Hand-over note after the visit. The customer is a consumer brand that sells science kits under its own name and has them made under contract. They want a toy for children from ten up: a cord-driven trunk arm with two joysticks and a three-finger claw, sold as a kit. Volume is 50,000 a year.

What it must do:
- Work by hand alone, with no battery. One stick bends the lower half of the arm and the other the upper half, each by at least 70° in any direction.
- Open, shut and turn the claw without the child letting go of the sticks. The turn is at least 150°, so that something can be tipped out. When released, the claw opens and turns back by itself. No control may need more than 25 N from one thumb or finger.
- Pick up a table tennis ball (40 mm) or an eraser of 20 g, and hold it 250 mm in front of the arm's foot without tipping over.

Limits:
- Footprint within 350 × 350 mm with the sticks upright. Arm no taller than 430 mm when straight.
- Under 650 g built, and no single piece longer than 200 mm, so that it packs in their usual box.
- The child builds it with one PH1 screwdriver and no bottle of glue.
- Cords will go slack. The child must be able to take them up without dismantling anything, and must not be able to overtighten the cords that bend the arm.
- The claw has to come away from the arm without tools, to clear jams and retie cords.
- Used indoors, standing loose on a table. EN 71-1 applies.

The maker is a plastics moulder for toys. Its toolroom wants moulds that open in two halves, with side actions only where nothing else works. It has no assembly line, so the kit leaves as loose pieces.

The designer's answer:

**1. What the arm has to carry**

The worst pose is the arm held straight out with an eraser in the claw. I allow about 130 g for the moving arm, centred 130 mm out, and 20 g at 280 mm. That is 0.22 N·m at the lowest joint. A cord 19.5 mm from the centre then carries 0.22 / 0.0195 = 11 N, or at most 23 N with the 12 N to which it is set, which is little for 0.8 mm nylon that breaks at some 250 N. Stretch and friction will be harder to manage than strength.

**2. A spine that bends but doesn't twist**

- A flexible rod would bend well, but it also twists, and so would a chain of ball joints. Turning the claw would then wind up the arm.
- I use rings joined by four-pinned crosses. Each joint bends both ways and holds against twist.
- Rings are 48 mm across and 11 mm high, at a pitch of 19 mm. The 8 mm gap lets a joint bend about 19.5° before the rims meet, so the rims are the stops.
- I aim for 90° a section. Six lower joints need 15° each and five upper ones 18°. Four joints would need 22.5°, which the rims don't allow.
- The first cross stands 53 mm up. Eleven pitches bring the last to 262 mm, and the claw adds up to 125 mm.

**3. Getting the upper cords past a moving lower half**

- Four cords at 19.5 mm radius bend the lower section and end on the sixth ring.
- If the upper four also ran at the rim, each degree of lower bend would undo a degree of upper bend. The exact centre is needed for the claw's two cords.
- The upper cords therefore rise 2.8 mm from the centre, each on the side where it acts. The lower bend turns the upper section back by 2.8 / 19.5, a seventh, and only in the same plane.
- Above the sixth cross these cords slant out to the rim of the seventh ring. Four clips lock the joint on the way, so most of the slant keeps its length.

**4. Sticks that pull four cords at once**

- A ball under each stick would let the plate spin about the handle and drag all four cords. A gimbal prevents that and leaves a hole through its centre for the thumb's cord.
- The cords are tied 45.5 mm from the stick's axis. At 38° of tilt one is taken in by 27 mm and its mate paid out by 34 mm. The mean, 30.4 mm, over 19.5 mm gives 89° of bend.
- The 7 mm difference has to come out of stretch. Set to 12 N, each cord stretches by an estimated 4.5 mm, or 9 mm a pair, which covers it.
- Dogs on the yokes stop the gimbal at 38°, so a hard push ends there and not in the arm.

**5. Thumb travel into claw travel**

- The claw needs 18 mm of cord, and a comfortable thumb stroke is 13 mm. A direct pull is too short.
- A rack on each plunger turns a 5 mm radius pinion with a 9.2 mm drum, which takes in 13 × 9.2 / 5 = 24 mm. The other 6 mm straightens and stretches the nylon.
- **Grip:** the left plunger draws the fingers' hub down 18 mm. Links swing the fingers shut, and a spring of 0.55 N when open pushes them back. The grip follows the thumb.
- **Turn:** a shaft up the arm would have to bend at eleven joints and share the centre with the grip's cord. The right plunger's cord turns a wheel in the wrist by 120° (18 mm on a radius of 8.6 mm). Bevel teeth, 30 to 20, make that 180° at the claw. A tension spring round the wheel's hub turns it back.

**6. A base that packs small and stands firm**

- One moulded base would be about 300 × 315 mm, well over the 200 mm limit. Three pedestals 210 mm apart, two channels and a crossbar do the same job. The longest piece is a channel, at 177 mm.
- The sticks are the counterweight. Straight ahead, two of about 105 g at 0.24 m behind the front edge give 0.5 N·m, against about 0.13 N·m from the loaded arm. Sideways they still give 0.3 N·m.
- Four cords pull 48 N along each channel, about 4 mm above its floor. Ribs under the floor and two struts into the stand carry that bending.

**7. Cords that a child can set**

- Each bending cord is knotted in a nut on a screw with a 1.5 mm lead, which moves it 8.5 mm and locks itself.
- The tool's clutch clicks at 13 N·mm, which is 12 N in the cord. It stows in the crossbar.
- The thumb cords are set at a toothed arbor in each handle, 0.7 mm a tooth, until the slack is gone.
- The holes that guide the cords are rounded to a radius of at least 2.4 mm, three times the cord.

**Making**

- **ABS, injection moulded:** pedestals, plates, handles, rings, and most of the wrist and claw. Walls are mostly 1.8 mm, and 2 mm in the handles.
- **Acetal, injection moulded:** crosses, gimbal crosses, roll wheel and collar in a self-lubricating grade; drums, adjusting screws and sheaves in the ordinary one. Most running pairs have acetal on one side; the plungers in their handles and the fingers in their links run ABS on ABS.
- **Moulds:** barbs and latch bars are formed through windows in the floor beneath them, so most moulds open in two halves. Some need side actions, among them the gimbal cross and the couplings, which have holes across the mould's opening; the toolroom has yet to confirm that nothing else works.
- **Springs and foam:** compression springs are coiled; finger pads and feet are die-cut from self-adhesive foam.
- **Bought:** 0.8 mm nylon cord, silicone grease, the hooked tension spring, 39 screws of 2.3 × 7 mm and 12 washer-head screws of 2.6 × 8 mm.

**Building it**

1. Screw the arm's foot to the pedestal core, with two sheaves clicked in, then the core to its skirt.
2. Fit each channel with its cord guide and foam feet, and screw it to the skirt.
3. Close each handle round its drum, plunger and springs. Join plate, gimbal and stand.
4. Screw the sticks to the channels, lay the cords and fit the crossbar.
5. Click crosses and rings together upward, seat the lower cords' anchors on the sixth ring, and lock the middle.
6. Build the claw, and grease its sleeve, the roll wheel's hub and axle, and the thumb cords' eyelets. Anchor the upper cords in the wrist, tie the thumb cords to the roll wheel and the claw, then latch the claw on. Knots stay dry.
7. Knot the bending cords in the sticks' nuts, press on the covers, then tension with the tool.

For service, two latches free the claw, and a coupling in each thumb cord opens by hand.

**Check against the brief**

- **Bend, 70°:** missed when the lower half bends straight toward a stick, where the arm meets the handle first. With the handles' fronts 27 mm ahead of the sticks' axes, the sticks would have to stand 280 + 27 − 210 = 97 mm further out, and the footprint leaves 350 − 315 = 35 mm; before release the buyer must say whether those two directions may stay short of 70°. Otherwise met by geometry: 89° for each section, and about 77° for the upper one when the lower is hard over the same way, though there the claw meets the table first. Stretch under load is to be tested.
- **By hand alone, without letting go of the sticks:** met, with a thumb plunger in each handle.
- **Turn, 150°:** met by geometry, with 180° between stops. Without grease I expect about 168°.
- **Release:** to be tested. Ungreased, the claw may stay 0.5 mm of stroke short of open, and very dry nylon can stick part way. If the tests below confirm that, the claw's two return springs must be stronger, and the thumb force measured again.
- **Thumb force, 25 N:** to be tested. I estimate 10 N to shut and 18 N to turn when greased. A stick takes about 11 × 45.5 / 100 = 5 N at the grip, before friction. In ordinary acetal the turn would take 33 N when dry, which would miss, so the crosses, gimbal crosses, roll wheel and collar are in a self-lubricating acetal, at a higher price. Before release, tests without grease must show that the claw turns within 25 N, a quarter less (25 / 33 = 0.76), and opens and turns back by itself. The ungreased figures for turn and release above are for ordinary acetal too.
- **Ball and eraser:** the open pads clear a 79 mm circle, so the ball fits. An estimated 0.6 N a finger needs friction of only 0.2 / 1.8 = 0.11 for the eraser. To be tested.
- **Reach, 250 mm:** met, about 175 to the last cross + 105 to the pads = 280 mm from the foot's axis, or 255 mm from its rim.
- **Tipping:** met by the sums above.
- **Footprint:** met, 301 × 315 mm.
- **Height, 430 mm:** met, about 387 mm.
- **Mass, 650 g:** met on an estimate of 550 g.
- **Longest piece, 200 mm:** met, 177 mm.
- **One PH1 driver, no bottled glue:** met. The rest clicks, presses in or carries its own adhesive.
- **Setting the cords:** met for access, as the tool reaches every setting from outside. Stretch takes 4.5 of a screw's 8.5 mm, which leaves 4 mm for slack; if the nylon creeps more, the screws must be longer and their tubs deeper. The clutch guards the bending cords, but its 12 N rests on estimated friction: it must be measured, and the clutch's spring softened if it runs higher. The thumb cords are set by feel.
- **Claw off without tools:** not yet shown. Two latches free it; its cord still tethers it, slack once the coupling is open, until the knot is untied. If fingers can't undo that after use, the claw stem's eye must become a hook.
- **EN 71-1:** to be tested. The claw's spring is exposed, so I would look there first; if it pinches, it needs a sleeve.

Still open: cords fix only the sum of a section's bends, so the upper half sags into an S under the claw. If that spoils its aim, the upper joints need springs. The set cords also tilt each stand by about 1°, which lifts its rear rim some 1.6 mm until a hand rests on the stick. Before release the channel must be made stiffer there, with creep worked out.

design.py (build123d, millimetres) builds the pieces and their assembly, and ends with product, the parts list, where each made piece names the folder of its shop programs. Its other words: bodies: what moves as one, the first standing still; joins: how the copies of a body hold; joints: a tree, each at 0 in the pose drawn; stops: copies that meet at the end of a range; loops: pins that close a linkage; couples: gears, screws, belts and cables; springs: their two ends; cables: drawn only; order: each copy with the way it comes from, and how far; show: about six seconds of the product at work; yearly: how many are made in a year; spec: the ratings, loads, sizes and flows of such a product; tools: tool points with their payload. Part 1 of 4:

FILE: design.py
"""Cord-driven bionic trunk arm with two joysticks and a three-finger claw."""

import functools
import math

from build123d import *


# ---------------------------------------------------------------- mouldings, fits and hardware
WALL = 1.8
DRAFT, LEAST_DRAFT = 1, 0.6
SHUT_OFF, LEAST_SHUT_OFF = 4, 3  # the lean of an opening's edges, where the mould's halves shut on each other
COVE, ROOT_R = WALL / 2, 0.5  # the radius inside a corner between two walls, and at the root of a boss or rib
SNAP_ROOM, GATE_SINK = 0.25, 0.7  # past a barb that has clicked in; the depth of a pocket for a gate's scar
PLAY, SLIP, CRUSH = 0.2, 0.1, 0.2  # on a diameter: a running fit; a pressed peg or tenon under its hole, and its ribs over it
CORD_D, CORD_HOLE = 0.8, 1.6
FINE_HOLE, TWIN_HOLE, EDGE_R, TRUMPET_T = 1.2, 1.8, 2.4, 3.3  # close guides for one cord and for two; the radius of every edge that a cord slides over; the wall that a right-angled one needs
SHEAVE_R, SHEAVE_RIM, SHEAVE_HALF, SHEAVE_PIN, SHEAVE_END = 3.2, 4, 1.5, 2, 3.6
BOW_BACK, BOW_DOWN, BOW_L, BOW_W = 2, 0.7, 33, 1.8  # the room in which a plunger's stiff cord bows out from its stand's sheave as it runs back
SCREW_D, SCREW_L, SCREW_HEAD_D, SCREW_HEAD_H = 2.3, 7, 4.4, 1.9
WIDE_D, WIDE_L, WIDE_HEAD_D = 2.6, 8, 6.5
PILOT, PILOT_L, WIDE_PILOT, SCREW_HOLE, BOSS_D = 1.8, 7, 2.1, 2.6, 4.6
PEG_D = 2.6
SPRING_D, SPRING_FREE = 7.5, 33
SPRING_WIRE, STRONG_COILS, WEAK_COILS = 0.45, 14, 19  # 0.10 and 0.07 N/mm
PULL_SPRING_D, PULL_WIRE, PULL_COILS, PULL_FREE = 3.6, 0.36, 44, 22  # free length inside its loops; 0.11 N/mm and 0.6 N of initial tension
LOCK_SPRING_D, LOCK_WIRE, LOCK_COILS, LOCK_FREE = 3, 0.35, 7, 6.3  # 1.6 N/mm

# ---------------------------------------------------------------- base: three pedestals in an equilateral triangle
SPAN, SPREAD = 210, 30  # between pedestals; each channel's angle from -x
PORTS = (180 + SPREAD, 180 - SPREAD)  # right, left
SKIRT_FLATS, SKIRT_H, SKIRT_LEAN = 57, 19, 13
CORE_FLATS, CORE_TOP, CORE_LEAN, DISH_Z = 50, 36, 20, 28
CORE_SCREW_R, FOOT_SCREW_R = 39, 17
UPPER_LEADS = ((0, 0), (1.5, -7.3), (7.5, 0), (1.5, 7.3))  # where the cords of the right plate's four pods rise through the dish
CORE_SHEAVE, STAND_SHEAVE_Z = (9.2, 28.8), 9
POST_X, RIVET_R = 9.5, 40.5
CHANNEL_FROM, CHANNEL_TO, CHANNEL_HALF, CHANNEL_H = 78, 151, 22.5, 11
TONGUE_Z, TONGUE_TOP, TONGUE_HALF = 3, 4.6, 21
CHANNEL_SCREWS, CHANNEL_SCREW_Y = (43, 70, 163, 213), 18.2
RIB_T, RIB_Z, TONGUE_RIBS, STRUT_Y, SCREW_ROOM = 1.2, 0.5, (11, 14.7, 20.3), (19, 20.45), 3  # the ribs under a channel, and the struts that reach into the stand's mouth
GUIDE_AT, GUIDE_T, GUIDE_TAB_Y, LANES, LANE_Z = 51, 2.4, 9.5, (-13.5, -5, 5, 13.5), 8.5
STAND_FLATS, STAND_H, TIER_FLATS, TIER_TOP, TRAY_R, TRAY_Z, STAND_CORD_R = 52.5, 12, 37, 19, 27.2, 15, 48
GUSSET_FROM, GUSSET_T, GUSSET_Z = 2, 1, 6  # the gussets fore and aft of the two bosses under a stand's tray
BAR_HALF, BAR_END, BAR_SCREW_R, BAR_SCREW_Y, BAR_CROWN_Z = 11, 45, 44.5, 7.5, 6.5
RAIL_X, RAIL_Y, RAIL_Z, RAIL_D = 27.5, 14.5, 22.7, 4
TOOL_Z, TOOL_NECK, TOOL_TOP, TOOL_FLOOR = 9, 23, 31, 1.6
TOOL_CATCH, DETENT_R, KEY_FLANGE, CLUTCH_T, KEY_NOSE_D, KEY_SOCKET = (7.2, 17), 5.2, 12.2, 1.5, 6.3, 2.4
TOOL_LEDGE = TOOL_CATCH[1] + SNAP_ROOM
FOAM_L, FOAM_W, FOAM_T, FOAM_AT = 20, 10, 3.18, (62, 195)  # 1/8 inch sheet, which stands proud of the rims
COUPLING_AT, COUPLING_Z, COUPLING_SLOPE = 92, 16, 7
COUPLING_FACE, COUPLING_LIP, COUPLING_NECK, COUPLING_HEAD_R = 2.6, 1, 2.8, 2
SLIT_W, SLIT_END = 1.2, -5  # between the jaws of a coupling's socket
HEX_KEY, HEX_CORNER = 4, 0.15  # across the flats of the heads that the tool turns

# ---------------------------------------------------------------- joysticks (heights from the gimbal's centre)
GIMBAL_Z, TILT = 43, 38
LEFT_TILT, RIGHT_TILT = 38, -3
TRUNNION_D, TRUNNION_FROM, TRUNNION_TO = 5.4, 9.3, 13.6
STOP_PLATE, DOG_FROM, DOG_HALF, DOG_TOP = 1.9, 6.9, 5.1, 9.6  # half the thickness of the cross's plate, and the dogs that meet it at full tilt
DOG_CORE = (2, 6.1, 8.1)  # half the width of a dog's hollow, and its two faces
YOKE_TOP, YOKE_BLOCK, YOKE_PARTING, EYE_END, EAR_T, EAR_X, EAR_Y = 44.6, 29, 11.6, 17, 2.4, 9, 24
SLEEVE_FROM, LOWER_SCREW_Y, LOWER_BASE_H = 13.5, 8, 7.5
UPPER_ARM = [(-1, 10.2, 16.8, 5.2), (5, 11, 21, 5.6), (11, 14.2, 24, 6), (17, 16.4, 25.6, 6.3), (23.5, 17.2, 26.2, 6.5), (30, 17.3, 26.3, 6.5)]  # z, inner, outer, half width
LOWER_ARM = [(-21.5, 13.8, 24.6, 6.2), (-16, 13.8, 24.6, 6.2), (-10.5, 13.2, 23.8, 5.9), (-5, 11, 21, 5.4), (1, 10.2, 16.8, 5.2)]
PLATE_TOP, PLATE_RIM, DECK, TUB_FLOOR, TUB_END = 51, 36, 2.2, 34.5, 31.5
PLATE_FOOT = [(17.5, 14, 40), (13, 47, 8), (8, 58, 4.5), (0, 60, 4.5), (-24, 46, 8), (-33, 23, 6), (-55.5, 8, 6)]
PLATE_CROWN = [(16, 14, 38), (11.5, 46.6, 7), (6.9, 56.7, 3.6), (0.2, 58.4, 3.6), (-19, 47, 7), (-28, 23.6, 7), (-54, 7.2, 4.5)]
NOSE_POD = [(55.5, 9.5, 5), (34, 17.5, 5), (26, 14.5, 4.5)]
PLATE_WINDOW = [(-30, 10, 1.5), (-23, 19.5, 1.5), (-10, 20, 1.5), (-13, 12.5, 1.5), (-22, 7, 1.5)]
PLATE_TUBE, TUBE_D, TUBE_Z, WELL_Y = [(10, 47), (23, 45), (40, 13.5)], 7, 44.5, 17.5
POD_R, POD_STEP, HOLE_STEP, COVER_T, COVER_SINK = 45.5, 2.5, 2.1, 1.5, 1
COVER_PEG, COVER_POST = 2.9, 2.9  # the length of a cover's peg, and half the width of the post that it is pressed into
PODS = {  # cover outline, adjusting screw, cord hole, the cover's peg
    "front": ([(51, 7.5, 2), (34, 12.5, 2), (34, -12.5, 2), (51, -7.5, 2)], (POD_R, POD_STEP), (POD_R, -HOLE_STEP), (37.7, 0)),
    "left": ([(-14, 44.5, 2), (1, 55, 2), (5.8, 53, 2), (9, 38, 2), (-12, 33.5, 2)], (POD_STEP - 1.5, POD_R), (-HOLE_STEP - 1.5, POD_R), (-3, 38.6)),
    "rear": ([(-51, 6, 2), (-42.5, 12, 2), (-32, 6, 2), (-32, -6, 2), (-42.5, -12, 2), (-51, -6, 2)], (-POD_R, -POD_STEP), (-POD_R, HOLE_STEP), (-35, 0)),
}
PODS["right"] = tuple([(c[0], -c[1], *c[2:]) for c in part] if isinstance(part, list) else (part[0], -part[1]) for part in PODS["left"])
THREAD_D, THREAD_LEAD, THREAD_DEPTH, THREAD_FLATS, TIP_D, TIP_L = 5, 1.5, 0.65, 4, 2.4, 1.6
NUT_Z, NUT_H, NUT_HALF, NUT_KEY, NUT_CORD = 38.5, 5.5, 3.6, 2.7, POD_STEP + HOLE_STEP

# ---------------------------------------------------------------- handles (heights from the plate)
GRIP_ROWS = [(-3, -15.5, 13.6, 10), (8, -23, 13.6, 12.3), (19, -27.4, 13.6, 14), (30, -29.3, 13.5, 15), (41, -29.2, 13.2, 15),
             (52, -27, 14.3, 14.2), (63, -22.2, 18.3, 12.8), (74, -14.5, 22.8, 11), (85, -5, 26.5, 9)]  # height, back, front, half width
GRIP_WALL, GRIP_TOP, NOSE_FROM, NOSE = 2, 72, 10, (20.5, 83.3)
GRIP_PEGS, GRIP_SCREWS, GRIP_CORD_X = ((-17, 13), (7, 14), (-13, 59)), (-11.5, 6.5), -4.5
FLANGE_Z, FLANGE_T = GRIP_WALL + 0.05, 3
INSERT = [(18.8, 5, 4), (8, 7.6, 20), (-12.5, 7.4, 6.5)]
SIDE_TAB, REAR_TAB = [(12, 69), (16, 73.3), (16, 75.2), (12, 70.9)], (67.9, 69.4)
BACK_CLIP, BACK_STALK = [(-30, 61), (-13, 61), (-14.5, 66.5), (-30, 66.5)], (-20.4, -14.6, 64.5, 66.5)  # outline; skin, catch, bottom and top of the legs
NOSE_CLIP, NOSE_STALK = [(30, 71), (18.8, 71), (17.8, 77), (30, 77)], (21.7, 15.6, 71, 72.6)
CLIP_HALF, CLIP_SEAT = 2, 0.7
STROKE, STEM_BACK, STEM_FRONT, STEM_HALF, STEM_FOOT = 13, -4, 8, 3.5, 51
STEM_STOP = GRIP_TOP - 0.3 - WALL
THUMB_AT, THUMB_TILT, THUMB_H, THUMB_SEAT, TENON, TENON_X = (2, 87.6), 12, 6.5, 3, 3, 3.4
SHELF, SPRING_X, RACK_BACK, STOP_T = 24, 5, 0.2, 3
RACK_MODULE, RACK_ANGLE, RACK_HALF, PINION_TEETH, DRUM_AT = 1, 25, 3, 10, (-9, 32)
PINION_R = RACK_MODULE * PINION_TEETH / 2
CORD_TRAVEL, GRIP_STROKE, ROLL_TRAVEL = 24, 18, 18  # at a drum, at the claw and at the roll wheel; the other 6 straighten and stretch the nylon and give the grip
DRUM_R, DRUM_CORD_Y, CASE_FACE, WINDOW_D = PINION_R * CORD_TRAVEL / STROKE, 6.6, 10.1, 9
ARBOR_D, ARBOR_END, ARBOR_HOLE_Z, JOURNAL, RELEASE, LOCK_SEAT = 3.8, -6.5, 7, 4.7, 1.4, -12.2
LOCK_TEETH, LOCK_R, LOCK_Z, LOCK_DOGS, DRUM_FLOOR = 20, (6.2, 7.2), (7.8, 8.9), (0, 108, 252), (3.9, 4.9)
LOCK_DOG_Z, KNOT_ROOM = LOCK_Z[0] + PLAY, 3  # the dogs' underside, raised by the drum's end play; the arbor's hollow for the cord's knot

# ---------------------------------------------------------------- spine
FIRST_JOINT, PITCH, BEND = 53, 19, 19.5
POSE = [15, 18, 19, 17, 19.5, 3.5, 0, 18, 18, -19, -17, -9.5]  # forward bend at each cross; the seventh is locked
RING_R, RIM_H, RIM_WALL, BAND_Z, WEB, HUB_H = 24, 11, 2, 2, 1.6, 5
SCALLOP, NOTCH_AT, NOTCH_Z = 0.7, 45, 2.2
CORD_R = 19.5
INNER_CORD, PAST_SADDLE, ANCHOR_D, SEAT_H = 2.8, 1.58, 3, 2
PIN_D, FORK_IN, FORK_T, FORK_W, FORK_TIP, BARB, BARB_AT = 4, 7.8, 4.2, 9, 2.6, 0.45, 1.35
FORK_ROOT_W, SADDLE_W, SADDLE_T = 11.4, 2, 2.4
KEEL_AT, KEEL_HALF, KEEL_H, KEEL_LEAN = (7.7, 9.3), 2.5, 1.8, 55  # the ribs under the foot's saddles

# ---------------------------------------------------------------- wrist and claw (heights from the last cross)
CUP_R, CUP_BOTTOM, CUP_TOP, CUP_BAND = 26, 4.3, 26.5, 11
CUP_FLOOR = PITCH / 2 + WEB / 2
LATCH_W, LATCH_BARS, LATCH_SILL = 7.6, (21.5, 30.5), 15.5
LATCH_R, LATCH_BAR_D, LATCH_BARB = 21.2, 2.4, 0.4
DOWEL_D, DOWEL_AT, DOWEL_FROM, DOWEL_L = 2.5, (22.3, 27), 14, 21
DOME_SHOULDER, DOME_NECK, DOME_TOP, DOME_LIP = 39, 47, 59, 2.4
JOURNAL_D, JOURNAL_END = 7.8, 53
ROLL = 180
BEVEL_MODULE, WHEEL_TEETH, SECTOR_TEETH, CROWN_TEETH = 1, 30, 17, 20
WHEEL_TURN = ROLL * CROWN_TEETH / WHEEL_TEETH
WHEEL_CORD_R, WHEEL_CORD_Y, WHEEL_BACK, AXLE_D = ROLL_TRAVEL / math.radians(WHEEL_TURN), 14.2, 15.6, 4.4
WHEEL_FRONT, WHEEL_WEB, WHEEL_LEAD = 6.7, (10.7, 12.4), 7.6
PULL_R, PULL_Y, PULL_FROM, PULL_WRAP, HOOK_D, POST_D = 7.7, 8.7, 270, 200, 2, 3  # the return spring lies round the hub, from the post of the bracket to a pin of the wheel
BRACKET_T, BRACKET_W = 2.2, 9
COLLAR_TOP, COLLAR_GROOVE, COLLAR_SEAT, SPIGOT_END, SPIGOT_D, SPIGOT_FLATS = 64.5, 61, 61, 47.5, 7.4, 6.4
ROD_D, ROD_FLATS, ROD_EYE, ROD_HEAD_D = 4.6, 3.8, 42, 10
SPIDER_HUB, SPIDER_BASE, SPIDER_SEAT, SPIDER_TOP, CAP_H = 83.5, 87.5, 88.5, 93.5, 3.6
SPIDER_R = 10.5
CAP_R, CAP_FLOOR, CAP_SEAT_R = 4.2, 1.4, 3.1
COLLAR_PIN, LINK_PIN, SPIDER_PIN, KNUCKLE, FINGERTIP = (17.4, 61.6), (22.3, 78.8), (15.6, 91.7), (42.7, 93.5), (44.6, 118)
CLAW_PIN_D, CLAW_EYE_D, LEVER_T, TIP_R, TIP_LEAN = 2.6, 5.4, 3.6, 2, 7
CLEVIS_IN, CLEVIS_OUT, CLAW_BARB = LEVER_T / 2 + PLAY, 4.3, 0.42
LINK_GAP, CHEEK_T, LINK_PEG, LINK_PEG_D = LEVER_T + PLAY, 1.5, (0, 7.2), 2
PAD_T, PAD_W, PAD_FACE, PAD_TAIL = 1.5, 4, 12, 2

# ---------------------------------------------------------------- sketches and features that all pieces use
CUT, KEEP, QUARTERS = Mode.SUBTRACT, Mode.INTERSECT, (0, 90, 180, 270)
FRONT = Plane((0, 0, 0), (1, 0, 0), (0, -1, 0))  # sketch in x, z; height along -y
SIDE = Plane((0, 0, 0), (0, 1, 0), (1, 0, 0))  # sketch in y, z; height along x


def sin(angle):
    return math.sin(math.radians(angle))


def cos(angle):
    return math.cos(math.radians(angle))


def tan(angle):
    return math.tan(math.radians(angle))


def polar(radius, angle):
    return radius * cos(angle), radius * sin(angle)


def outline(corners, inset=0.0):
    """A closed line through corners (x, y) or (x, y, radius), set in by inset."""
    spots = [Vector(c[0], c[1]) for c in corners]
    hand = math.copysign(1, sum(a.cross(b).Z for a, b in zip(spots, spots[1:] + spots[:1])))
    turns = []
    for k, spot in enumerate(spots):
        come, go = (spot - spots[k - 1]).normalized(), (spots[(k + 1) % len(spots)] - spot).normalized()
        bend = math.atan2(come.cross(go).Z, come.dot(go))
        spot += Vector(-come.Y - go.Y, come.X + go.X) * (hand * inset / (1 + come.dot(go)))
        radius = max(corners[k][2] - inset * hand * math.copysign(1, bend), 0.15) if len(corners[k]) > 2 and corners[k][2] else 0
        lead = radius * math.tan(abs(bend) / 2)
        turns.append((spot - come * lead, spot + (go - come).normalized() * (radius / math.cos(bend / 2) - radius) if radius else None, spot + go * lead))
    edges = []
    for (start, crown, end), after in zip(turns, turns[1:] + turns[:1]):
        edges += [Edge.make_three_point_arc(start, crown, end)] if crown is not None else []
        edges.append(Edge.make_line(end, after[0]))
    return Wire(edges)


def rect(x0, x1, y0, y1, radius=0):
    return [(x0, y0, radius), (x1, y0, radius), (x1, y1, radius), (x0, y1, radius)]


def hexagon(half_flats, radius=0, turn=0):
    return [(*polar(half_flats / cos(30), turn + 60 * k), radius) for k in range(6)]


def both_sides(corners):
    """Corners on the +y side, followed by their mirror images."""
    return corners + [(c[0], -c[1], *c[2:]) for c in corners[::-1] if c[1]]


def both_ends(corners):
    """Corners on the +x side, followed by their mirror images."""
    return corners + [(-c[0], *c[1:]) for c in corners[::-1] if c[0]]


def flipped(corners):
    return [(c[0], -c[1], *c[2:]) for c in corners]


def strip(spots, width):
    """The outline of a band along a line through spots."""
    line = [Vector(*s) for s in spots]
    ways = [(b - a).normalized() for a, b in zip(line, line[1:])]
    out = [Vector(-a.Y - b.Y, a.X + b.X) * (width / 2 / (1 + a.dot(b))) for a, b in zip(ways[:1] + ways, ways + ways[-1:])]
    return [((p + o).X, (p + o).Y) for p, o in zip(line, out)] + [((p - o).X, (p - o).Y) for p, o in zip(line[::-1], out[::-1])]


def turned(*angles):
    return Locations(*[Rot(0, 0, angle) for angle in angles])


def tiers(corners, levels, on=Plane.XY):
    """A solid through one outline at several (height, inset)."""
    return Solid.make_loft([outline(corners, inset).moved(Location(on.offset(z))) for z, inset in levels], ruled=True)


def prism(corners, z0, z1, draft=DRAFT, on=Plane.XY):
    """An outline drawn from z0 to z1, narrowing by the draft."""
    return tiers(corners, [(z0, 0), (z1, abs(z1 - z0) * tan(draft))], on)


def wedge(x0, x1, half, z0, z1, leans):
    """A block about y = 0 that widens from z0 to z1, by one angle each at x0, at x1 and at its sides."""
    back, front, side = (abs(z1 - z0) * tan(lean) for lean in leans)
    ends = ((z0, rect(x0, x1, -half, half)), (z1, rect(x0 - back, x1 + front, -half - side, half + side)))
    return Solid.make_loft([outline(corners).moved(Pos(0, 0, z)) for z, corners in ends], ruled=True)


def crowned(corners, z0, z1, lean, radius, on=Plane.XY):
    """A prism whose far edge is rounded."""
    solid = prism(corners, z0, z1, lean)
    return solid.fillet(radius, solid.faces().sort_by(Axis.Z)[-1 if z1 > z0 else 0].edges()).moved(Location(on))


def coved(room, radius=COVE, way=(0, 0, 1)):
    """A hollow whose far edge is rounded, so that the walls round it meet in no notch."""
    return room.fillet(radius, room.faces().sort_by(Axis((0, 0, 0), way))[-1].edges())


def roots(shape, z):
    """The sharp inside edges along which walls stand on a flat face at height z, or hang from it."""
    solid, found = shape.solid(), []
    for face in solid.faces().filter_by(Plane.XY).filter_by_position(Axis.Z, z - 0.01, z + 0.01):
        up = face.normal_at()
        found += [edge for edge in face.edges() if any(solid.is_inside(edge @ 0.5 + up * 0.02 + (edge % 0.5).cross(up) * aside) for aside in (-0.05, 0.05))]
    return found


def is_ridge(solid, edge):
    """Whether an edge is a sharp outside one."""
    across = Plane(edge @ 0.5, z_dir=edge % 0.5)
    return sum(solid.is_inside(across.from_local_coords(polar(0.05, angle))) for angle in range(10, 360, 30)) < 5


def hanging(corners, root, tip, insets, radius=ROOT_R):
    """A tub or frame that hangs from the face at height root and is blended into it; insets at its root and its tip."""
    flange = tiers(corners, [(z, insets[0] - radius - 0.1) for z in (root, root + 0.2)])
    body = flange + tiers(corners, [(root, insets[0]), (tip, insets[1])])
    return body.solid().fillet(radius, roots(body, root))


def lathe(profile, on=Plane.XY):
    """A profile of (radius, height) or (radius, height, corner radius) turned about the plane's normal."""
    return Solid.revolve(Face(outline(profile)).rotate(Axis.X, 90), 360, Axis.Z).moved(Location(on))


def cone(d, z0, z1, draft=DRAFT, at=(0, 0), on=Plane.XY):
    """A round of diameter d at z0, narrowing by the draft toward z1."""
    return lathe([(0, z0), (d / 2, z0), (d / 2 - abs(z1 - z0) * tan(draft), z1), (0, z1)], Plane(on.location * Pos(*at)))


def pad(corners, z0, z1, draft=DRAFT, on=Plane.XY):
    add(prism(corners, z0, z1, draft, on))


def pocket(corners, z0, z1, draft=DRAFT, on=Plane.XY):
    add(prism(corners, z0, z1, draft, on), mode=CUT)


def slab(corners, z0, z1, mid=0, draft=DRAFT, on=Plane.XY):
    """A pad that is widest at the parting, mid."""
    add(tiers(corners, [(z0, (mid - z0) * tan(draft)), (mid, 0), (z1, (z1 - mid) * tan(draft))], on))


def window(corners, z0, z1, mid=0, draft=DRAFT, on=Plane.XY):
    """An opening that is narrowest where the mould's halves meet, mid."""
    add(tiers(corners, [(z0, (z0 - mid) * tan(draft)), (mid, 0), (z1, (mid - z1) * tan(draft))], on), mode=CUT)


def boss(d, z0, z1, draft=DRAFT, at=(0, 0), on=Plane.XY):
    add(cone(d, z0, z1, draft, at, on))


def bore(d, z0, z1, draft=0, at=(0, 0), on=Plane.XY):
    add(cone(d, z0, z1, draft, at, on), mode=CUT)


def pipe(spots, z, d, radius):
    """A round bar along a line through spots, with bends of that radius."""
    path = Wire.make_polygon([(*s, z) for s in spots], close=False)
    path = path.fillet_2d(radius, [v for v in path.vertices() if any(math.dist((v.X, v.Y), s) < 0.01 for s in spots[1:-1])])
    return Solid.sweep(Face(Wire.make_circle(d / 2, Plane(path @ 0, (-(path % 0).Y, (path % 0).X, 0), path % 0))), path)


def peg(root, tip, d, on=Plane.XY):
    """A round pin with a lead-in."""
    lead = math.copysign(0.4, tip - root)
    return lathe([(0, root), (d / 2, root), (d / 2, tip - lead), (d / 2 - 0.3, tip), (0, tip)], on)


def ribs(root, tip, across, angles=QUARTERS, on=Plane.XY):
    """Ribs along a peg or tenon, which are crushed as it is pressed into a hole of that size."""
    r, back = (across + CRUSH) / 2, math.copysign(1, root - tip)
    rib = Solid.make_loft([outline(both_sides([(r - sunk, 0.1), (r - sunk - 0.4, 0.5)])).moved(Pos(0, 0, z)) for z, sunk in ((root, 0), (tip + 0.9 * back, 0), (tip + 0.3 * back, 0.3))], ruled=True)
    return [rib.rotate(Axis.Z, angle).moved(Location(on)) for angle in angles]


def ribbed_peg(root, tip, d=PEG_D, angles=QUARTERS, on=Plane.XY, room=SLIP / 2):
    add([cone(d - room, root, tip, on=on), *ribs(root, tip, d, angles, on)])


def post(d, root, tip, at=(0, 0), draft=LEAST_DRAFT):
    """A round of diameter d at its tip, blended into the face at height root."""
    r, sunk = d / 2 + abs(root - tip) * tan(draft), root + math.copysign(0.2, root - tip)
    add(lathe([(0, tip), (d / 2, tip), (r, root, ROOT_R), (r + ROOT_R + 0.1, root), (r + ROOT_R + 0.1, sunk), (0, sunk)], Plane((*at, 0))))


def screw_boss(at, root, face):
    """A boss from its root down to the face that is drawn up, with the pilot hole of a tapping screw."""
    post(BOSS_D, root, face, at)
    bore(PILOT, face, min(root + 0.5, face + PILOT_L), LEAST_DRAFT, at)


def eyelet(z0, z1, at=(0, 0), d=CORD_HOLE, turns=(35, 35)):
    """A cord hole whose wall is rounded from its waist out to both faces, through these angles at most and never tighter than EDGE_R."""
    start = 2
    waist = z0 + (z1 - z0) * sin(turns[0]) / (sin(turns[0]) + sin(turns[1]))
    edges = [Edge.make_line((0, z0), (0, z1))]
    for z, turn in zip((z0, z1), turns):
        end = math.degrees(math.asin(min(sin(turn), abs(z - waist) / EDGE_R + sin(start))))
        radius = (z - waist) / (sin(end) - sin(start))
        wall = [(d / 2 + abs(radius) * (cos(start) - cos(a)), waist + radius * (sin(a) - sin(start))) for a in (start, (start + end) / 2, end)]
        edges += [Edge.make_three_point_arc(*wall), Edge.make_line(wall[-1], (0, z))]
    add(Solid.revolve(Face(Wire(edges)).rotate(Axis.X, 90), 360, Axis.Z).moved(Pos(*at)), mode=CUT)


def trumpet(z0, at):
    """A cord hole for a right-angled turn on its underside."""
    eyelet(z0, z0 + TRUMPET_T, at, 1.4, (78, 24))


def sheave_slot(x, z, bottom):
    """The slot, open downward, into which a sheave's pins click; the cord draws them to its closed end."""
    r = (SHEAVE_PIN + PLAY) / 2
    shape = both_ends([(r, r, r - 0.05), (r - 0.02, -0.7), (SHEAVE_PIN / 2 - 0.12, -1.2), (r + 0.15, -2.2), (r + 0.3, bottom - z)])
    return prism(shape, -SHEAVE_END - 0.2, SHEAVE_END + 0.2, 0, Plane(FRONT.location * Pos(x, z)))


def sheave_lugs(x, root, tip):
    for side in (-1, 1):
        pad(rect(x - 3.5, x + 3.5, *sorted((side * (SHEAVE_HALF + 0.15), side * (SHEAVE_END + 0.1))), 0.5), root, tip, LEAST_DRAFT)


def make_cord_sheave():
    """Turns a plunger's cord through a right angle: one under each stand, and two under the arm."""
    groove = SHEAVE_R - CORD_D / 2
    with BuildPart() as sheave:
        add(lathe(both_sides([(groove - 0.35, 0, 0.5), (SHEAVE_RIM, 0.95), (SHEAVE_RIM, SHEAVE_HALF - 0.1), (1.6, SHEAVE_HALF), (SHEAVE_PIN / 2, SHEAVE_HALF),
                              (SHEAVE_PIN / 2, SHEAVE_END - 0.3), (SHEAVE_PIN / 2 - 0.3, SHEAVE_END), (0, SHEAVE_END)])))
    return sheave.part


# ---------------------------------------------------------------- base
def side_panel(z0, z1, face, lean, below, above):
    """A raised plate on a leaning wall: the wall's distance at z0, and the plate's half widths."""
    back = (z1 - z0) * tan(lean)
    return Solid.make_loft([outline(rect(face - 1 - d, face + 1.2 - d, -w, w, 0.9)).moved(Pos(0, 0, z)) for z, d, w in ((z0, 0, below), (z1, back, above))], ruled=True)


def port_rooms():
    """The hollows of one of the skirt's ports: under its floor, behind its window, and the trough on its floor. They meet on leaning or flat faces."""
    deck, floor, end = SKIRT_H - WALL, TONGUE_TOP + 1.6, CHANNEL_FROM + 3
    trough = wedge(54, end, 22.3, floor, SKIRT_H + 1, (SHUT_OFF, 0, DRAFT))
    return coved(prism(rect(48, end, -22.7, 22.7), 0, TONGUE_TOP, SHUT_OFF)), coved(prism(rect(48, 60, -21.6, 21.6), 0, deck)), coved(trough, way=(0, 0, -1))


def make_pedestal_skirt():
    plan, deck = hexagon(SKIRT_FLATS, 25), SKIRT_H - WALL
    posts = [(x, y) for x in (-POST_X, POST_X) for y in (1.5 - SKIRT_FLATS, SKIRT_FLATS - 1.5)]
    cheeks = [(35, -1), (90, -1), (90, CHANNEL_H), (70, CHANNEL_H), (56, SKIRT_H - 0.6), (35, SKIRT_H - 0.6)]
    with BuildPart() as skirt:
        add(crowned(plan, 0, SKIRT_H, SKIRT_LEAN, 1))
        with turned(-30, 30):
            add(side_panel(0, 13.5, SKIRT_FLATS, SKIRT_LEAN, 17.5, 14))
        with Locations(*posts):
            add(lathe([(0, 0), (5.6, 0), (5.2, 12.5, 3), (1.6, 15.8), (0, 15.8)]))
            bore(2, 15.9, 15.4)
        with turned(*PORTS):
            add(prism(rect(40, CHANNEL_FROM, -24.6, 24.6), 0, SKIRT_H) & prism(cheeks, -30, 30, 0, FRONT))
        add(coved(tiers(plan, [(0, WALL), (deck, WALL + deck * tan(SKIRT_LEAN))])), mode=CUT)
        with Locations(*posts):
            add(lathe([(0, 0), (3.8, 0), (3.5, 11.6, 2), (1, 14), (0, 14)]), mode=CUT)
        with turned(*PORTS):
            for room in port_rooms():
                add(room, mode=CUT)
            pocket(rect(20, 37, -14, 14, 4), deck, SKIRT_H, -DRAFT)  # the bending cords rise through here
            pad([(65, -3.5, 0.8), (71.5, 0, 0.8), (65, 3.5, 0.8)], TONGUE_TOP + 1.6, TONGUE_TOP + 2.3)  # setting mark for the coupling
            for y in (-CHANNEL_SCREW_Y, CHANNEL_SCREW_Y):
                screw_boss((CHANNEL_SCREWS[0], y), deck, TONGUE_TOP)
                boss(BOSS_D + 0.2, TONGUE_TOP + 1, TONGUE_Z + SCREW_L + 1.5, at=(CHANNEL_SCREWS[1], y))
                bore(PILOT, TONGUE_TOP, TONGUE_Z + SCREW_L + 0.5, at=(CHANNEL_SCREWS[1], y))
        bore(58, deck, SKIRT_H, -DRAFT)
        with PolarLocations(CORE_SCREW_R, 4):
            bore(SCREW_HOLE, deck, SKIRT_H)
    return skirt.part


def core_slots(bottom):
    """The two openings in the dish in which the sheaves stand."""
    reach, half = CORE_SHEAVE[0], SHEAVE_HALF + 0.3
    well = prism(rect(reach - SHEAVE_RIM - 0.6, reach + SHEAVE_RIM + 0.6, -half, half, 0.5), bottom, DISH_Z - WALL + TRUMPET_T, LEAST_DRAFT)
    return [(well + sheave_slot(*CORE_SHEAVE, bottom)).rotate(Axis.Z, angle) for angle in PORTS]


def cord_slots():
    """The two slots in the core's wall, over the ports."""
    return [prism(both_ends([(1.7, SKIRT_H - 0.1), (1.4, SKIRT_H + 7, 1.2)]), 42, 52, 0, SIDE).rotate(Axis.Z, angle) for angle in PORTS]


CORE_PLAN = hexagon(CORE_FLATS, 19)


def make_pedestal_core():
    plan, under, floor, (reach, height) = CORE_PLAN, CORE_TOP - WALL, DISH_Z - WALL, CORE_SHEAVE

    def hollows(grow):
        """The dish round the foot, and a finger scoop on each side of it."""
        dish = lathe([(0, DISH_Z - grow), (25 + grow / 3, DISH_Z - grow), (36 + grow * 1.6, CORE_TOP + 0.5), (0, CORE_TOP + 0.5)])
        scoop = lathe([(0, 20), (8.5 + grow, 20), (8.5 + grow, 39.5 + grow, 8 + grow), (0, 39.5 + grow)], Plane(Pos(0, 0, CORE_TOP + 2) * SIDE.location))
        return [dish, *[scoop.rotate(Axis.Z, 90 * k) for k in range(4)]]

    with BuildPart() as core:
        add(crowned(plan, SKIRT_H, CORE_TOP, CORE_LEAN, 2) & tiers(plan, [(SKIRT_H, 0.45), (CORE_TOP, 0.75)]))  # an upright band at the rim takes the gate
        pocket(hexagon(40.6, 13), CORE_TOP, CORE_TOP - 0.35, 30)
        with turned(-30, 30):
            add(side_panel(SKIRT_H, SKIRT_H + 11, CORE_FLATS, CORE_LEAN, 15, 8))
        add(hollows(0), mode=CUT)
        add(tiers(plan, [(SKIRT_H, WALL + 0.1), (under, WALL + 0.1 + (under - SKIRT_H) * tan(CORE_LEAN))]).cut(*hollows(WALL)), mode=CUT)
        fillet(roots(core.part, under), COVE)
        add([cone(BOSS_D, SKIRT_H, under + 0.2, -LEAST_DRAFT, polar(CORE_SCREW_R, a)).cut(*hollows(WALL / 2)) for a in QUARTERS])
        with turned(60, 120, 240, 300):
            add(lathe([(0, CORE_TOP - 0.5), (3.7, CORE_TOP - 0.5), (3.3, CORE_TOP + 1.1, 0.8), (0, CORE_TOP + 1.1)], Plane((RIVET_R, 0, 0))))
            pocket(rect(RIVET_R - 0.5, RIVET_R + 0.5, -2.2, 2.2), CORE_TOP + 1.2, CORE_TOP + 0.6)
        boss(2 * (RING_R - RIM_WALL + 0.2), DISH_Z, floor + TRUMPET_T, 10)  # centres the foot and takes the pull of the cords
        with PolarLocations(0, 4):
            bore(PILOT, SKIRT_H, SKIRT_H + PILOT_L, LEAST_DRAFT, (CORE_SCREW_R, 0))
            trumpet(floor, (CORD_R, 0))
        for at in UPPER_LEADS:
            trumpet(floor, at)
        with turned(*PORTS):
            sheave_lugs(reach, floor + TRUMPET_T - 0.2, height + 2.9)
        add(core_slots(floor), mode=CUT)
        with PolarLocations(FOOT_SCREW_R, 2, NOTCH_AT):
            bore(BOSS_D + 0.6, DISH_Z, floor + TRUMPET_T, -3)
            bore(SCREW_HOLE, floor, DISH_Z)
        add(cord_slots(), mode=CUT)
    return core.part


def make_cord_guide():
    """Stands across a port, shut in between the channel and the skirt. Its x runs across the channel, y up and z out along the channel."""
    top = SKIRT_H - WALL - PLAY
    with BuildPart() as guide:
        pad(rect(-17, 17, TONGUE_TOP, top, 1), 0, GUIDE_T, 0)
        for x in (-GUIDE_TAB_Y, GUIDE_TAB_Y):
            pad(rect(x - 2, x + 2, TONGUE_Z - 1, TONGUE_TOP + 1), 0, GUIDE_T, 0)
        for x in (-16, -9.3, 0, 9.3, 16):
            add(Solid.make_loft([outline(rect(x - w, x + w, y0, y1)).moved(Pos(0, 0, z)) for z, w, y0, y1 in ((1, 0.8, TONGUE_TOP + 0.6, top - 0.2), (8.5, 0.6, TONGUE_TOP + 0.8, top - 5))], ruled=True))
        for x in LANES:
            eyelet(0, GUIDE_T, (x, LANE_Z), turns=(50, 12))
    return guide.part


def make_channel():
    """The cords pull along it, above its floor. Ribs carry the bending into both tongues, and two struts bear under the stand's deck, ahead of its screws."""
    start, end, inner = CHANNEL_FROM + PLAY, CHANNEL_TO - PLAY, CHANNEL_HALF - WALL
    (first, near, far, last), (by_foam, by_screws, at_edge), (inside, outside) = CHANNEL_SCREWS, TONGUE_RIBS, STRUT_Y
    under = [(7, start + 1, end - 1), (by_foam, GUIDE_AT + 2 * GUIDE_T, last), (by_screws, first, last), (at_edge, near + SCREW_ROOM, start + 1), (at_edge, end - 1, far - SCREW_ROOM)]
    strut = [(end - 6, inner), (end - 1, inside), (far - SCREW_ROOM, inside), (far - SCREW_ROOM, outside), (end + 0.3, outside), (end - 0.7, outside + 1), (end - 6, outside + 1)]
    with BuildPart() as channel:
        slab(rect(start, end, -CHANNEL_HALF, CHANNEL_HALF), 0, CHANNEL_H, TONGUE_Z)
        pocket(rect(start - 1, end + 1, -inner + 0.2, inner - 0.2), TONGUE_TOP, CHANNEL_H, -DRAFT)
        pocket(rect(start + WALL, end - WALL, -inner, inner), 0, TONGUE_Z)
        pad(rect(CHANNEL_SCREWS[0] - 3.5, CHANNEL_SCREWS[-1] + 3.5, -TONGUE_HALF, TONGUE_HALF, 3), TONGUE_Z, TONGUE_TOP, 0)
        pocket(rect(SPAN - BOW_L, SPAN, -BOW_W / 2, BOW_W / 2, 0.8), TONGUE_TOP, TONGUE_TOP - BOW_DOWN)  # narrower than the sheave, so that the plunger's cord stays on it
        for side in (-1, 1):
            for y, short in ((11, 11), (17, 7)):
                pad(rect(start + short, end - short, side * y - 0.7, side * y + 0.7, 0.5), TONGUE_TOP, TONGUE_TOP + 1.8, 3)
            recess = [(start + 8, CHANNEL_H + 0.1), (start + 12, CHANNEL_H - 4), (end - 16, CHANNEL_H - 4), (end - 12, CHANNEL_H + 0.1)]
            add(prism(recess, side * inner, side * (CHANNEL_HALF + 1), 0, FRONT) - prism(rect(start, end, 0.5 - CHANNEL_HALF, CHANNEL_HALF - 0.5), TONGUE_Z, CHANNEL_H + 1), mode=CUT)
            for y, x0, x1 in under:
                pad(rect(x0, x1, side * y - RIB_T / 2, side * y + RIB_T / 2), TONGUE_Z, RIB_Z)  # ribs under the floor
            pad([(x, side * y) for x, y in strut], TONGUE_TOP, STAND_H - WALL, LEAST_DRAFT)
            for x in CHANNEL_SCREWS:
                bore(SCREW_HOLE, TONGUE_Z, TONGUE_TOP, at=(x, side * CHANNEL_SCREW_Y))
            pocket(rect(GUIDE_AT - PLAY / 2, GUIDE_AT + GUIDE_T + PLAY / 2, side * GUIDE_TAB_Y - 2 - PLAY, side * GUIDE_TAB_Y + 2 + PLAY), TONGUE_Z, TONGUE_TOP, 0)
    return channel.part


def half_round(radius, x0, x1, draft=DRAFT):
    """The crown of the crossbar, along x, with drafted ends."""
    return cone(2 * radius, x0 - 1, x1 + 1, 0, (0, BAR_CROWN_Z - 0.5), SIDE) & prism(rect(x0, x1, -9, 9), BAR_CROWN_Z - 0.3, 14, draft)


def stand_mouths():
    """The right stand's hollows for the tongues of the channel and the crossbar, which run out past its mouths."""
    mouth, start, hood = SPAN - CHANNEL_TO + 2, BAR_SCREW_R + 3, SPAN / 2 - BAR_END + 2
    arch = coved(prism(rect(start, hood, -BAR_HALF - 0.2, BAR_HALF + 0.2), 0, BAR_CROWN_Z - 0.2, SHUT_OFF)) + half_round(3.1, start + 1.4, hood - 1.5, SHUT_OFF)
    return [coved(prism(rect(36, mouth, -TONGUE_HALF - 1, TONGUE_HALF + 1), 0, STAND_H - WALL, SHUT_OFF)), arch.rotate(Axis.Z, 2 * SPREAD)]


@functools.cache
def stand_shell():
    """The pedestal of the right joystick, without its cord guides. Its x points along the channel, toward the arm."""
    plan, tier, deck = hexagon(STAND_FLATS, 22, 30), hexagon(TIER_FLATS, 18, 30), STAND_H - WALL
    mouth, hood = SPAN - CHANNEL_TO, SPAN / 2 - BAR_END
    bulge, lump = rect(-STAND_FLATS - 3, -40, -17, 17, 6), rect(30, 44, -8.5, 8.5, 3.5)
    with BuildPart() as stand:
        add(crowned(plan, 0, STAND_H, 9, 1.5))
        add(crowned(bulge, 0, STAND_H, 9, 1.5))
        add(crowned(tier, STAND_H - 0.5, TIER_TOP, 15, 1))
        with turned(-120, -60, 60, 120):
            add(crowned(lump, STAND_H - 0.5, STAND_H + 4.5, 15, 0.8))
        fillet(roots(stand.part, STAND_H), ROOT_R)
        pad(rect(40, mouth, -23.6, 23.6), 0, STAND_H)
        for side in (-1, 1):
            cheek = prism(rect(24, mouth - 1, side * 21.6 - 1.3, side * 21.6 + 1.3), STAND_H - 0.5, TIER_TOP, 3)
            add(cheek & prism([(20, 10), (mouth, 10), (mouth, STAND_H + 0.3), (20, TIER_TOP - 1)], -30, 30, 0, FRONT))
        with turned(2 * SPREAD):
            add(crowned(rect(45, hood, -BAR_HALF - 2, BAR_HALF + 2, 1.2), 0, BAR_CROWN_Z + 1.6, DRAFT, 0.8))
            add(half_round(4.9, 45, hood - 0.3))
        add(coved(cone(2 * TRAY_R, TRAY_Z, TIER_TOP, -10), way=(0, 0, -1)), mode=CUT)
        add(tiers(plan, [(0, WALL), (deck, WALL + deck * tan(9))]), mode=CUT)
        add(tiers(bulge, [(0, WALL), (deck, WALL + deck * tan(9))]), mode=CUT)
        fillet(roots(stand.part, deck), COVE)
        rooms = [tiers(tier, [(deck, WALL - 0.3), (TIER_TOP - WALL, WALL + 1.5)]), *[coved(tiers(lump, [(deck, WALL - 0.3), (STAND_H + 2.7, WALL + 0.9)]), ROOT_R).rotate(Axis.Z, a) for a in (-120, -60, 60, 120)]]
        add(rooms[0].fuse(*rooms[1:]).cut(cone(2 * (TRAY_R + WALL - 0.4), TRAY_Z - WALL, TIER_TOP, -10)), mode=CUT)
        fillet(roots(stand.part, TIER_TOP - WALL), COVE)
        add(stand_mouths(), mode=CUT)
        with turned(2 * SPREAD):
            for y in (-BAR_SCREW_Y, BAR_SCREW_Y):
                screw_boss((BAR_SCREW_R, y), deck, TONGUE_TOP)
        for y in (-12, -4.5, 4.5, 12):
            pocket(rect(40, mouth + 1, y - 0.5, y + 0.5), STAND_H + 0.1, STAND_H - 0.4)
        for side in (-1, 1):
            screw_boss((SPAN - CHANNEL_SCREWS[2], side * CHANNEL_SCREW_Y), deck, TONGUE_TOP)
            screw_boss((SPAN - CHANNEL_SCREWS[3], side * CHANNEL_SCREW_Y), TRAY_Z - WALL, TONGUE_TOP)
            gusset = wedge(-GUSSET_FROM, GUSSET_FROM, GUSSET_T / 2, GUSSET_Z, TRAY_Z - WALL + 0.2, (45, 45, LEAST_DRAFT)) - cone(BOSS_D - 1, TONGUE_TOP, TRAY_Z, 0)
            add(gusset.moved(Pos(SPAN - CHANNEL_SCREWS[3], side * CHANNEL_SCREW_Y)))
            bore(SCREW_HOLE, TRAY_Z - WALL, TRAY_Z, at=(0, side * LOWER_SCREW_Y))
            pad(rect(side * 18.9 - 0.7, side * 18.9 + 0.7, -13, 13), TRAY_Z, TRAY_Z + 2.8)  # fences for the lower yokes
            for y in (-RAIL_Y, RAIL_Y):
                bore(PEG_D, TIER_TOP - WALL, TIER_TOP, at=(side * RAIL_X, y))
        with turned(-120, -60, 60, 120):
            pocket(rect(TRAY_R + 3, TRAY_R + 6.5, -0.4, 0.4), TIER_TOP + 0.1, TIER_TOP - 0.35)
    return stand.part


def stand_lead(pod):
    """Where the cord of one of the plate's pods goes down through the stand."""
    return tuple(math.copysign(STAND_CORD_R, v) if abs(v) == POD_R else v for v in PODS[pod][2])


def joystick_stand(shell):
    low, under = STAND_H - TRUMPET_T, TRAY_Z - WALL
    with BuildPart() as stand:
        add(shell)
        for pod in PODS:
            add(lathe([(0, low), (3.7, low, 0.6), (4.1, STAND_H - WALL + 0.3), (0, STAND_H - WALL + 0.3)], Plane((*stand_lead(pod), 0))))
            trumpet(low, stand_lead(pod))
        pocket(rect(5 - STAND_CORD_R, 7.4 - STAND_CORD_R, HOLE_STEP - 1.2, HOLE_STEP + 1.2), STAND_H, STAND_H - WALL)
        sheave_lugs(SHEAVE_R, under + 0.2, STAND_SHEAVE_Z - 2.8)
        add(sheave_slot(SHEAVE_R, STAND_SHEAVE_Z, TONGUE_TOP), mode=CUT)
        post(2.8, under, low - 2.5, (-3.2, 3.1), DRAFT)  # keeps the rear cord off the sheave
        window(rect(-BOW_BACK, 0, -BOW_W / 2, BOW_W / 2), under, TRAY_Z, TRAY_Z - WALL / 2)  # a slot for the plunger's cord, with an eyelet at each end
        for x in (-BOW_BACK, 0):
            eyelet(under, TRAY_Z, (x, 0), 2)
    return stand.part


def make_right_stand():
    return joystick_stand(stand_shell())


def make_left_stand():
    return joystick_stand(stand_shell().mirror(Plane.XZ))

def make_crossbar():
    """Along x, with the socket for the adjusting tool in its middle."""
    end, reach = BAR_END - PLAY, SPAN / 2 - BAR_SCREW_R
    with BuildPart() as bar:
        add(crowned(rect(-end, end, -BAR_HALF, BAR_HALF, 1.5), 0, BAR_CROWN_Z + 0.5, 2, 1))
        add(half_round(4.6, 0.3 - end, end - 0.3))
        add(crowned(hexagon(13.4, 3), 0, TOOL_Z + 4, 2, 0.6))
        pocket(rect(WALL - end, end - WALL, WALL - BAR_HALF, BAR_HALF - WALL), 0, BAR_CROWN_Z + 0.5 - WALL, 2)
        for x0, x1 in ((WALL - end + 0.3, -15.5), (15.5, end - WALL - 0.3)):
            add(half_round(2.8, x0, x1), mode=CUT)
            pocket(rect(x0 - 0.05, x1 + 0.05, -2.85, 2.85), 4, BAR_CROWN_Z - 0.3)
        pocket(hexagon(13.4 - WALL, 1.5), 0, TOOL_Z - WALL, 2)
        pocket(hexagon(11.5, 1.5), TOOL_Z, TOOL_Z + 4, -DRAFT)
        bore(8, TOOL_Z - WALL, TOOL_Z)
        with turned(0, 180):
            pad(rect(end - 1.2, reach + 3.3, 0.5 - BAR_HALF, BAR_HALF - 0.5, 1), TONGUE_Z, TONGUE_TOP, 0)
            pocket(rect(end - 2.5, end + 1, -BAR_HALF - 1, BAR_HALF + 1), -0.1, TONGUE_Z)
            for y in (-BAR_SCREW_Y, BAR_SCREW_Y):
                bore(SCREW_HOLE, TONGUE_Z, TONGUE_TOP, at=(reach, y))
    return bar.part


def make_grab_rail():
    with BuildPart() as rail:
        add(pipe([(RAIL_X, RAIL_Y), (RAIL_X - 5.5, RAIL_Y - 6), (RAIL_X - 5.5, 6 - RAIL_Y), (RAIL_X, -RAIL_Y)], RAIL_Z, RAIL_D, 4))
        with Locations((RAIL_X, RAIL_Y), (RAIL_X, -RAIL_Y)):
            add(lathe([(0, TIER_TOP), (RAIL_D / 2 + 0.1, TIER_TOP), (RAIL_D / 2 + 0.2, RAIL_Z), (RAIL_D / 2 + 0.15, RAIL_Z + RAIL_D / 2 + 0.2, 1.6), (0, RAIL_Z + RAIL_D / 2 + 0.2)]))
            ribbed_peg(TIER_TOP, TIER_TOP - 2.8)
    return rail.part


def ledge_windows():
    """The openings in the floor of the tool's body, through which the mould forms its two ledges."""
    y = TOOL_CATCH[0]
    return [wedge(y, y + 1.1, 2.4, TOOL_LEDGE, TOOL_Z - 1, (LEAST_SHUT_OFF, LEAST_DRAFT, LEAST_SHUT_OFF)).rotate(Axis.Z, a) for a in (90, 270)]


def barb_windows():
    """The openings in the top of the tool's knob, through which the mould forms its two barbs."""
    y, z = TOOL_CATCH
    return [wedge(y, y + 0.75, 2.35, z, TOOL_TOP + 1, (LEAST_DRAFT, LEAST_SHUT_OFF, LEAST_SHUT_OFF)).rotate(Axis.Z, a) for a in (90, 270)]


def make_tool_body():
    floor, y, z = TOOL_Z + TOOL_FLOOR, TOOL_CATCH[0], TOOL_LEDGE
    with BuildPart() as body:
        pad(hexagon(11, 2), TOOL_Z, TOOL_NECK, 4)
        pad(hexagon(9.4 - PLAY / 2, 1.5), TOOL_NECK, TOOL_NECK + 3, 0)
        pocket(hexagon(8.2, 1), TOOL_NECK + 3, floor)
        with turned(0, 180):
            pad([(y + 0.1, z), (y + 0.1, z + 1.4), (y + 1.3, z + 3), (y + 1.3, z)], -2.2, 2.2, 0, SIDE)
        add(ledge_windows(), mode=CUT)
        bore(KEY_NOSE_D + 0.3 + PLAY, TOOL_Z, floor)
    return body.part


def make_tool_knob():
    y, z = TOOL_CATCH
    with BuildPart() as knob:
        add(crowned(hexagon(11.2, 3), TOOL_NECK, TOOL_TOP, 3, 1.5))
        pocket(hexagon(9.4, 1.5), TOOL_NECK, TOOL_NECK + 3, 0)
        pocket(hexagon(9, 1.5), TOOL_NECK + 3, TOOL_TOP - WALL, 3)
        boss(6, TOOL_TOP - WALL, TOOL_TOP - WALL - 3)  # centres the spring and the key's stem
        bore(3.3, TOOL_TOP - WALL - 3, TOOL_TOP - WALL, DRAFT)
        pocket(hexagon(6, 1), TOOL_TOP, TOOL_TOP - 0.3)
        with turned(0, 180):
            add(wedge(y - 1.4, y - 0.05, 2.15, z - 2.4, TOOL_TOP - 1, (LEAST_DRAFT, LEAST_DRAFT, LEAST_SHUT_OFF)).rotate(Axis.Z, 90))
            pad([(y - 0.5, z), (y + 0.7, z), (y + 0.7, z - 0.5), (y - 0.1, z - 2.4), (y - 0.5, z - 2.4)], -2, 2, 0, SIDE)
        add(barb_windows(), mode=CUT)
    return knob.part


def make_tool_key():
    """Its stem bears on the knob, so that pushing the tool onto a screw doesn't touch the clutch."""
    floor, r, top = TOOL_Z + TOOL_FLOOR, KEY_NOSE_D / 2, TOOL_TOP - WALL - SLIP
    with BuildPart() as key:
        add(lathe([(0, 2), (r, 2), (r + 0.15, floor), (6.8, floor), (6.8, KEY_FLANGE), (1.8, KEY_FLANGE), (1.5, top - 0.5), (0.7, top), (0, top)]))
        pocket(hexagon((HEX_KEY + SLIP) / 2), 2, 2 + KEY_SOCKET, 0)
        bore(3, 2, floor, DRAFT)
        with PolarLocations(DETENT_R, 6):
            bore(2.2, KEY_FLANGE, KEY_FLANGE - 0.6, 45)
    return key.part


def make_tool_clutch():
    """Slides in the body's hexagon. Under the spring's 1.7 N its three bumps drive the key, and click out at 13 N mm: 12 N in a bending cord."""
    with BuildPart() as clutch:
        pad(hexagon(7.7, 1), KEY_FLANGE, KEY_FLANGE + CLUTCH_T, 0)
        with turned(0, 180):
            pocket(rect(-2.6, 2.6, TOOL_CATCH[0] - 0.2, 9), KEY_FLANGE, KEY_FLANGE + CLUTCH_T, 0)
        bore(3.6 + PLAY, KEY_FLANGE, KEY_FLANGE + CLUTCH_T)
        with PolarLocations(DETENT_R, 3):
            boss(2.1, KEY_FLANGE, KEY_FLANGE - 0.5, 45)
    return clutch.part


def coupling_room(out=3.2):
    """The pocket, open to one side, for the plug's head and the knots of both cords, and the slit in its back."""
    slit = [(-SLIT_W / 2, SLIT_END, 0.5), (SLIT_W / 2, SLIT_END, 0.5), (SLIT_W / 2, COUPLING_LIP), (-SLIT_W / 2, COUPLING_LIP)]
    return prism(rect(-2.2, 2.2, -5.3, COUPLING_LIP), COUPLING_HEAD_R, -out, -LEAST_DRAFT, FRONT) + prism(slit, 0, 3.2, 0, FRONT)


def make_coupling_socket():
    """The plug's neck clicks sideways into its keyhole, between two jaws that spring on the pocket's walls; the plug's head bears behind them."""
    throat = COUPLING_NECK / 2 - 0.25
    with BuildPart() as socket:
        add(lathe([(0, -14), (2.3, -14), (2.6, -6), (0, -6)]))
        slab(rect(-3.4, 3.4, -3.1, 3.1, 0.8), -6.5, COUPLING_FACE, COUPLING_LIP, LEAST_DRAFT)
        slab(rect(-4.8, 4.8, -1, 1, 0.5), -1, COUPLING_FACE, COUPLING_LIP)
        add(coupling_room(), mode=CUT)
        bore(COUPLING_NECK + PLAY, COUPLING_LIP - 0.2, COUPLING_FACE)
        pocket(both_ends([(throat, 0), (throat, 1.4), (1.8, 3.2)]), COUPLING_LIP - 0.2, COUPLING_FACE, 0)
        pocket(rect(-SLIT_W / 2, SLIT_W / 2, -3.2, 0), COUPLING_LIP, COUPLING_FACE, 0)
        bore(2.6, -14, -6.5, 3)
        bore(1.2, -6.5, -5)
    return socket.part


def plug_bore(out=14):
    return lathe([(0, -0.6), (0.55, -0.6), (0.55, 2.2), (1, 4), (1.2, 14), (1.3, out + 0.1), (0, out + 0.1)])


def make_coupling_plug():
    r, head, collar = COUPLING_NECK / 2, COUPLING_LIP - 0.05, COUPLING_FACE + PLAY
    with BuildPart() as plug:
        add(lathe([(0, -0.6), (COUPLING_HEAD_R, -0.6), (COUPLING_HEAD_R, head), (r, head), (r, collar), (2.6, collar), (2.3, 14), (0, 14)]))
        pad(rect(-4.8, 4.8, 4, 6.5, 0.5), -1, 1, 0, SIDE)
        add(plug_bore(), mode=CUT)
    return plug.part


def make_foam_foot():
    with BuildPart() as foot:
        pad(rect(-FOAM_W / 2, FOAM_W / 2, -FOAM_L / 2, FOAM_L / 2, 1), 0, FOAM_T, 0)
    return foot.part


def cross_recess(top, size):
    with turned(0, 90):
        pocket(rect(-size / 2, size / 2, -0.35, 0.35), top + 0.1, top - 1.1, 8)


def make_screw():
    with BuildPart() as screw:
        add(lathe([(0, -SCREW_L), (0.25, -SCREW_L), (SCREW_D / 2, 1.8 - SCREW_L), (SCREW_D / 2, 0), (SCREW_HEAD_D / 2, 0), (SCREW_HEAD_D / 2, SCREW_HEAD_H, 0.8), (0, SCREW_HEAD_H)]))
        cross_recess(SCREW_HEAD_H, 2.4)
    return screw.part


def make_wide_screw():
    with BuildPart() as screw:
        add(lathe([(0, -WIDE_L), (WIDE_D / 2, -WIDE_L), (WIDE_D / 2, 0), (WIDE_HEAD_D / 2, 0), (WIDE_HEAD_D / 2, 0.6), (2.4, 0.6), (2.3, 2.1, 0.7), (0, 2.1)]))
        cross_recess(2.1, 2.8)
    return screw.part


def coil(outer, wire, length):
    """The room that a coil spring takes as fitted."""
    with BuildPart() as spring:
        with BuildSketch():
            Circle(outer / 2)
            Circle(outer / 2 - wire, mode=CUT)
        extrude(amount=length)
    return spring.part


# ---------------------------------------------------------------- gimbals and plates
def make_gimbal_cross():
    """The plunger's cord passes an eyelet at its centre, so that tilting the stick doesn't pull on it. The yokes' dogs stop on the corners of its plate."""
    with BuildPart() as cross:
        slab(rect(-TRUNNION_FROM + 0.05, TRUNNION_FROM - 0.05, -TRUNNION_FROM + 0.05, TRUNNION_FROM - 0.05, 1), -STOP_PLATE, STOP_PLATE)
        add(lathe(both_sides([(0, 5), (6.4, 5), (6.6, 0)])))
        for side in (-1, 1):
            bore(9.6, side * 5, side * 1.5, 10)
        eyelet(-1.5, 1.5, d=FINE_HOLE, turns=(40, 40))
        with PolarLocations(0, 4):
            add(lathe([(0, 5), (3.5, 5), (3.5, TRUNNION_FROM), (0, TRUNNION_FROM)], SIDE))
            add(peg(TRUNNION_FROM, TRUNNION_TO, TRUNNION_D, SIDE))
            bore(WIDE_PILOT, TRUNNION_TO - WIDE_L - 0.5, TRUNNION_TO, on=SIDE)
    return cross.part


def yoke_arm(rows, wall=0.0):
    """A curved arm of D section on the +x side, flat toward the gimbal; with a wall, what its pockets may reach."""
    def section(z, inner, outer, half):
        back, front, wide = inner - 3 * bool(wall), outer - wall, half - wall * 0.8
        return outline(both_sides([(front, wide - 0.35, 4 - wall), (back, wide)])).moved(Pos(0, 0, z))
    return Solid.make_loft([section(*row) for row in rows])


def coved_cell(cell, radius):
    """A pocket of a yoke, open toward -x, with the corners of its floor and its roof rounded."""
    levels = [face for face in cell.faces() if abs(face.normal_at().Z) > 0.99]
    return cell.solid().fillet(radius, [edge for face in levels for edge in face.edges().sort_by(Axis.X)[1:]])


def yoke(rows, cells):
    """An arm with its eye for the gimbal cross, pocketed between ribs. The flanks of the dog beside the eye, a closed box, end the stick's travel."""
    face, up, apex = TRUNNION_FROM + PLAY, math.copysign(1, cells[0][0]), STOP_PLATE / cos(TILT)
    flanks = both_ends([(0, up * apex), (DOG_HALF, up * (apex + DOG_HALF * tan(TILT))), (DOG_HALF, up * DOG_TOP, 0.8)])
    dog = tiers(flanks, [(DOG_FROM, 0.04), (YOKE_PARTING, 0), (14, 0.04)], SIDE) - cone(7.4, face, DOG_FROM - 1, -LEAST_DRAFT, on=SIDE)
    with BuildPart() as arm:
        add([yoke_arm(rows), dog])
        add(lathe([(0, face), (5.85, face), (5.9, YOKE_PARTING), (5.7, EYE_END, 1.2), (0, EYE_END)], SIDE))
        bore(TRUNNION_D + PLAY, face - 1, TRUNNION_TO, on=SIDE)
        bore(WIDE_HEAD_D + 0.6, TRUNNION_TO - PLAY, 26, -DRAFT, on=SIDE)
        pocket(both_ends([(DOG_CORE[0], up * z, 0.8) for z in DOG_CORE[1:]]), DOG_FROM, 19.5, LEAST_DRAFT, SIDE)
        room = yoke_arm(rows, WALL)
        for z0, z1 in cells:
            add(coved_cell(prism(rect(-8, 8, z0, z1), 8, 28, LEAST_DRAFT, SIDE) & room, ROOT_R), mode=CUT)
    return arm.part
